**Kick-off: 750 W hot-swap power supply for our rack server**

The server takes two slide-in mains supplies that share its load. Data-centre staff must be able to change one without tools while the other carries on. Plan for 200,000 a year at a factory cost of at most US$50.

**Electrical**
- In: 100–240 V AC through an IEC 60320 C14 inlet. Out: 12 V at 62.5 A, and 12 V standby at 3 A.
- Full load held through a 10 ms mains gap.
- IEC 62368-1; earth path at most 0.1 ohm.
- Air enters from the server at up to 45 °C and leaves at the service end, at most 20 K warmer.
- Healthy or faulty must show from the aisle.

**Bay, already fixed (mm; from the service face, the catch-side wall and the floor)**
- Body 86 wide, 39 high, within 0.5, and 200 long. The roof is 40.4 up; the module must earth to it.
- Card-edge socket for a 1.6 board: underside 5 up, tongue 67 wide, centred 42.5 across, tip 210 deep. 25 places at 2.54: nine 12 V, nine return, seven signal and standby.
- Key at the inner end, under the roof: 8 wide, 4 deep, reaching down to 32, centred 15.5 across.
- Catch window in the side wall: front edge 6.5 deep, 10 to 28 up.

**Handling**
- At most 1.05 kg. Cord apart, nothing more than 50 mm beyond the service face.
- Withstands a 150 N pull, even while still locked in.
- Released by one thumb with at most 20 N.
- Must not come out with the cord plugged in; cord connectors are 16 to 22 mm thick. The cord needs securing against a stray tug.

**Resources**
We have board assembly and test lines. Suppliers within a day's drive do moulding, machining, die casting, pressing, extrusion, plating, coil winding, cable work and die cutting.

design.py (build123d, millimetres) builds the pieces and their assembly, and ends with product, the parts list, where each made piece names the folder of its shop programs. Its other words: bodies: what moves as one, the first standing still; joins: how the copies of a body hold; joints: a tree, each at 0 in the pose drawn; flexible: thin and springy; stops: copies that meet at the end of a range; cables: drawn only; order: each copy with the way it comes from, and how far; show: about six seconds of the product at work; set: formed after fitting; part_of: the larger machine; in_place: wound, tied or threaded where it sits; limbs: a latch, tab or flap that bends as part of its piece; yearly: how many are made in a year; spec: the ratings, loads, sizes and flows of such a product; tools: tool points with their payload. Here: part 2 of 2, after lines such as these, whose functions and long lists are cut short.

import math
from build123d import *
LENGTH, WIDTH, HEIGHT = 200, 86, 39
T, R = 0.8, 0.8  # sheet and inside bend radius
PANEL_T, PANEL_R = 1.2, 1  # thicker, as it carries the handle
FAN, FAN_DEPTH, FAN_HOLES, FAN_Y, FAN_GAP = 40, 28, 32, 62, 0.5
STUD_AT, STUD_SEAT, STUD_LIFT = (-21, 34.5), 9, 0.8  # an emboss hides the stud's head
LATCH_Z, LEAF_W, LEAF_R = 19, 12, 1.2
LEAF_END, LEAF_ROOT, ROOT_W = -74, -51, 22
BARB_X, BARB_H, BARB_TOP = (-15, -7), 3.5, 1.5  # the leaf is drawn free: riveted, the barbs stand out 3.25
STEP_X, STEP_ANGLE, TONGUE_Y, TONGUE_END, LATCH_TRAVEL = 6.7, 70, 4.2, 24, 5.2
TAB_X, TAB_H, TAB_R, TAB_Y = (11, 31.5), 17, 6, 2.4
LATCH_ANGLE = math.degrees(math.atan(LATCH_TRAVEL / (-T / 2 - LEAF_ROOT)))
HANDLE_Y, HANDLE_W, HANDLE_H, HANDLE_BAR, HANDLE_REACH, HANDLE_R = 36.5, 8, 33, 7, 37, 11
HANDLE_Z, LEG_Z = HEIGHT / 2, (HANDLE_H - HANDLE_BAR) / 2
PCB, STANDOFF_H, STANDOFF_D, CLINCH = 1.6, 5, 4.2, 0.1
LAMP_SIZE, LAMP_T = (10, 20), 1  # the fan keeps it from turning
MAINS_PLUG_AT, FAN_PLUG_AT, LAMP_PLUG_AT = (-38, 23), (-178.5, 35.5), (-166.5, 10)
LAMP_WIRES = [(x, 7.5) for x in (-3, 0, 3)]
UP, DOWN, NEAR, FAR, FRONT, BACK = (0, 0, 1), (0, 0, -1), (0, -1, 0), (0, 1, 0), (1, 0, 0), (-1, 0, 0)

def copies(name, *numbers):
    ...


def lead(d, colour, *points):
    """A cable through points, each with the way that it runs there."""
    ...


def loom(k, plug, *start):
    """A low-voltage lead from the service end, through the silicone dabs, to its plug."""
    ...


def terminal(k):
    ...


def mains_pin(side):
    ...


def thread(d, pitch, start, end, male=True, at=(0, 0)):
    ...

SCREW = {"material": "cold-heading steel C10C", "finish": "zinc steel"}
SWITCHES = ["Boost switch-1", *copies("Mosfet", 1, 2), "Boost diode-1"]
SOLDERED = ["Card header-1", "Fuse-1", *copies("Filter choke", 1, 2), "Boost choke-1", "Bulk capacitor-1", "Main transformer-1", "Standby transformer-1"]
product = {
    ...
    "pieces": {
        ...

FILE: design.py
        "Fan screw": {"bought": "pan-head screw M3x8 (ISO 7045), thread lock", **SCREW, "finish": "nickel", "threads": [thread(3, 0.5, 0, -8)]},
        "Fan washer": {"bought": "ISO7089 M3", "finish": "blackened steel"},
        "Handle screw": {"bought": "TAPPING 2.9x9.5"},
    },
    "bodies": {"case": ["Base-1"], "rotor": ["Fan rotor-1"]},

    "joins": [
        # Standoffs and stud are clinched, and the wrap is stuck down on its floor only
        *[[name, "Base-1", "press"] for name in [*copies("Standoff", 1, 2, 3, 4, 5, 6), "Earth stud-1"]],
        ["Standoff-7", "Panel-1", "press"], ["Inlet-1", "Panel-1", "snap"],
        *[[name, other, "stake"] for name in copies("Rivet", 1, 2) for other in ("Base-1", "Latch leaf-1")],
        ["Thumb tab-1", "Latch leaf-1", "overmould"], ["Grounding spring-1", "Cover-1", "weld"], ["Cord strap-1", "Handle-1", "tie"],
        *[[name, "Base-1", "glue"] for name in ["Insulating wrap-1", *copies("Thermal pad", 1, 2), "Standby pad-1"]], ["Hub label-1", "Panel-1", "glue"],
        *[[name, "Cover-1", "glue"] for name in ("Top film-1", "Rating label-1", "Warning label-1")],
        *[[name, "Switch heat sink-1", "press"] for name in copies("Solder pin", 1, 2)],
        *[[name, "Bridge heat sink-1", "press"] for name in copies("Solder pin", 3, 4)],
        *[[name, "Main board-1", "solder"] for name in [*SOLDERED, *copies("Solder pin", 1, 2, 3, 4), *SWITCHES, "Bridge rectifier-1"]],
        ["Card header-1", "Control card-1", "solder"], ["Boost choke-1", "Main board-1", "glue"],
        *[[name, "Insulating wrap-1", "glue"] for name in copies("Bumper", 1, 2, 3, 4)],
        *[[name, other, "glue"] for name in copies("Silicone bead", 1, 2) for other in ("Main board-1", "Bulk capacitor-1")],
        *[[name, other, "glue"] for name in copies("Silicone dab", 1, 2) for other in ("Control card-1", "Bulk capacitor-1")],
    ],
    "joints": [{"name": "fan", "type": "hinge", "on": "case", "moves": "rotor", "at": [0, FAN_Y, FAN / 2], "axis": FRONT}],
    "limbs": [{"name": "latch", "of": "Latch leaf-1", "box": [[LEAF_ROOT, -BARB_H - 1, 0], [TAB_X[1], 2 * TONGUE_Y, HEIGHT]],
               "at": [LEAF_ROOT, 1.5 * T, LATCH_Z], "axis": UP, "range": [0, LATCH_ANGLE], "with": ["Thumb tab-1"]}],
    "stops": [{"joint": "latch", "at": 0, "between": ["latch", "Base-1"]},
              {"joint": "latch", "at": LATCH_ANGLE, "between": ["latch", "Panel-1"]}],
    "cables": [
        # Live and neutral are soldered and sleeved on the inlet, and end in one plug
        lead(2.4, "brown", (terminal(0), BACK), (mains_pin(1), DOWN)),
        lead(2.4, "blue", (terminal(1), BACK), ((-30, 7, 23), UP), (mains_pin(-1), DOWN)),  # slack, to lift the plug over its pins
        lead(2.4, "#8fb520", (terminal(2), BACK), ((-29, 21.5, 11), DOWN), ((STUD_AT[0], STUD_AT[1] - 11, STUD_LIFT + T + 2.2), FAR)),
        # The fan's four cores and the indicator's three each run in a sleeve rated for mains, and are drawn as one
        loom(0, FAN_PLUG_AT, (-PANEL_T - FAN_DEPTH, 44, 31), (-60, 43, 33)),
        loom(1, LAMP_PLUG_AT, (-STANDOFF_H - LAMP_T, HANDLE_Y, HANDLE_Z + LAMP_WIRES[0][1]), (-22, 40, 30), (-58, 40, 32)),
    ],
    "order": [
        {"put": ["Base-1"]},
        {"put": [*copies("Standoff", 1, 2, 3, 4, 5, 6), "Earth stud-1"], "from": DOWN, "travel": 10},
        {"put": ["Insulating wrap-1"], "from": UP, "travel": 45},
        {"put": [*copies("Thermal pad", 1, 2), "Standby pad-1", *copies("Bumper", 1, 2, 3, 4)], "from": UP, "travel": 42},
        {"put": ["Latch leaf-1", "Thumb tab-1"], "path": [[0, 5, 0], [0, 0, 35]]},
        {"put": copies("Rivet", 1, 2), "from": NEAR, "travel": 5},
        {"put": ["Toothed washer-1"], "from": UP, "travel": 40},
        {"group": "front", "steps": [
            {"put": ["Panel-1"]},
            {"put": ["Standoff-7"], "from": FRONT, "travel": 6},
            {"put": ["Handle-1"], "from": FRONT, "travel": 6},
            {"put": copies("Handle screw", 1, 2), "from": BACK, "travel": 22},
            {"put": ["Inlet-1", *copies("Inlet pin", 1, 2), "Earth pin-1"], "from": FRONT, "travel": 65},
            {"put": ["Fan frame-1", "Fan rotor-1"], "from": BACK, "travel": 30},
            {"put": copies("Fan washer", 1, 2, 3, 4), "from": FRONT, "travel": 50},
            {"put": copies("Fan screw", 1, 2, 3, 4), "from": FRONT, "travel": 55},
            {"put": ["Indicator board-1"], "from": BACK, "travel": 30},
            {"put": ["Board screw-7"], "from": BACK, "travel": 32}]},
        {"put": ["@front"], "from": UP, "travel": 45},
        {"put": copies("Case screw", 1, 2), "from": DOWN, "travel": 6},
        {"put": ["Case screw-3"], "from": FAR, "travel": 6},
        {"put": ["Earth lug-1"], "path": [[0, 0, 8], [0, 2, 0], [0, 0, 35]]},
        {"put": ["Toothed washer-2"], "from": UP, "travel": 40},
        {"put": ["Earth nut-1"], "from": UP, "travel": 40},
        {"group": "switches", "steps": [
            {"put": ["Switch heat sink-1"]},
            {"put": copies("Solder pin", 1, 2), "from": DOWN, "travel": 8},
            {"put": ["Switch compound-1"], "in_place": "poured"},
            {"put": SWITCHES, "from": FAR, "travel": 10},
            {"put": copies("Device screw", 1, 2, 3, 4), "from": FAR, "travel": 14}]},
        {"group": "bridge", "steps": [
            {"put": ["Bridge heat sink-1"]},
            {"put": copies("Solder pin", 3, 4), "from": DOWN, "travel": 8},
            {"put": ["Bridge compound-1"], "in_place": "poured"},
            {"put": ["Bridge rectifier-1"], "from": FAR, "travel": 10},
            {"put": ["Device screw-5"], "from": FAR, "travel": 14}]},
        {"group": "control", "steps": [{"put": ["Control card-1"]}, {"put": ["Card header-1"], "from": FAR, "travel": 8}]},
        {"group": "converter", "steps": [
            {"put": ["Main board-1"]},
            {"put": copies("Silicone bead", 1, 2), "in_place": "poured"},
            {"put": ["@control"], "from": UP, "travel": 36},
            {"put": ["@switches"], "from": UP, "travel": 36},
            {"put": ["@bridge"], "from": UP, "travel": 36},
            {"put": SOLDERED[1:], "from": UP, "travel": 36}]},
        {"put": ["@converter"], "path": [[0, 0, 1], [0, 0.5, 0], [0, 0, 40]]},
        {"put": copies("Board screw", 1, 2, 3, 4, 5, 6), "from": UP, "travel": 42},  # then the three leads are plugged in
        {"put": copies("Silicone dab", 1, 2), "in_place": "poured"},
        {"group": "lid", "steps": [
            {"put": ["Cover-1"]},
            {"put": ["Grounding spring-1"], "from": DOWN, "travel": 36},
            {"put": ["Top film-1"], "from": DOWN, "travel": 36}]},
        {"put": ["@lid"], "from": UP, "travel": 36},
        {"put": copies("Case screw", 4, 5), "from": NEAR, "travel": 8},
        {"put": copies("Case screw", 6, 7, 8), "from": FAR, "travel": 6},
        {"put": ["Case screw-9", "Rating label-1", "Warning label-1"], "from": UP, "travel": 8},
        {"put": ["Hub label-1"], "from": FRONT, "travel": 40},
        {"put": ["Cord strap-1"], "in_place": "wound"},
    ],
    "show": [{"move": {"latch": LATCH_ANGLE}, "seconds": 1}, {"move": {"latch": 0}, "seconds": 0.5},
             {"light": True, "seconds": 0.5}, {"move": {"fan": 2880}, "seconds": 4, "steady": True}],
    "spec": {
        "size": [None, None, FAN], "grams": 920, "volts": 230, "watts": 750,  # the height is without the grounding fingers; the input is 100 to 240 V
        "mates": [["Inlet-1", "C14"], ["Panel-1", "fan 40 seat"]],
        "swap": {"pull": FRONT, "grip": "Handle-1", "release": "latch", "tools": False},
        "air": {"in": BACK, "watts": 74, "rise": 15},
        "loads": [{"on": "Handle-1", "newtons": 150, "way": FRONT, "at": [HANDLE_REACH - HANDLE_BAR, HANDLE_Y, HANDLE_Z]}],
    },
}
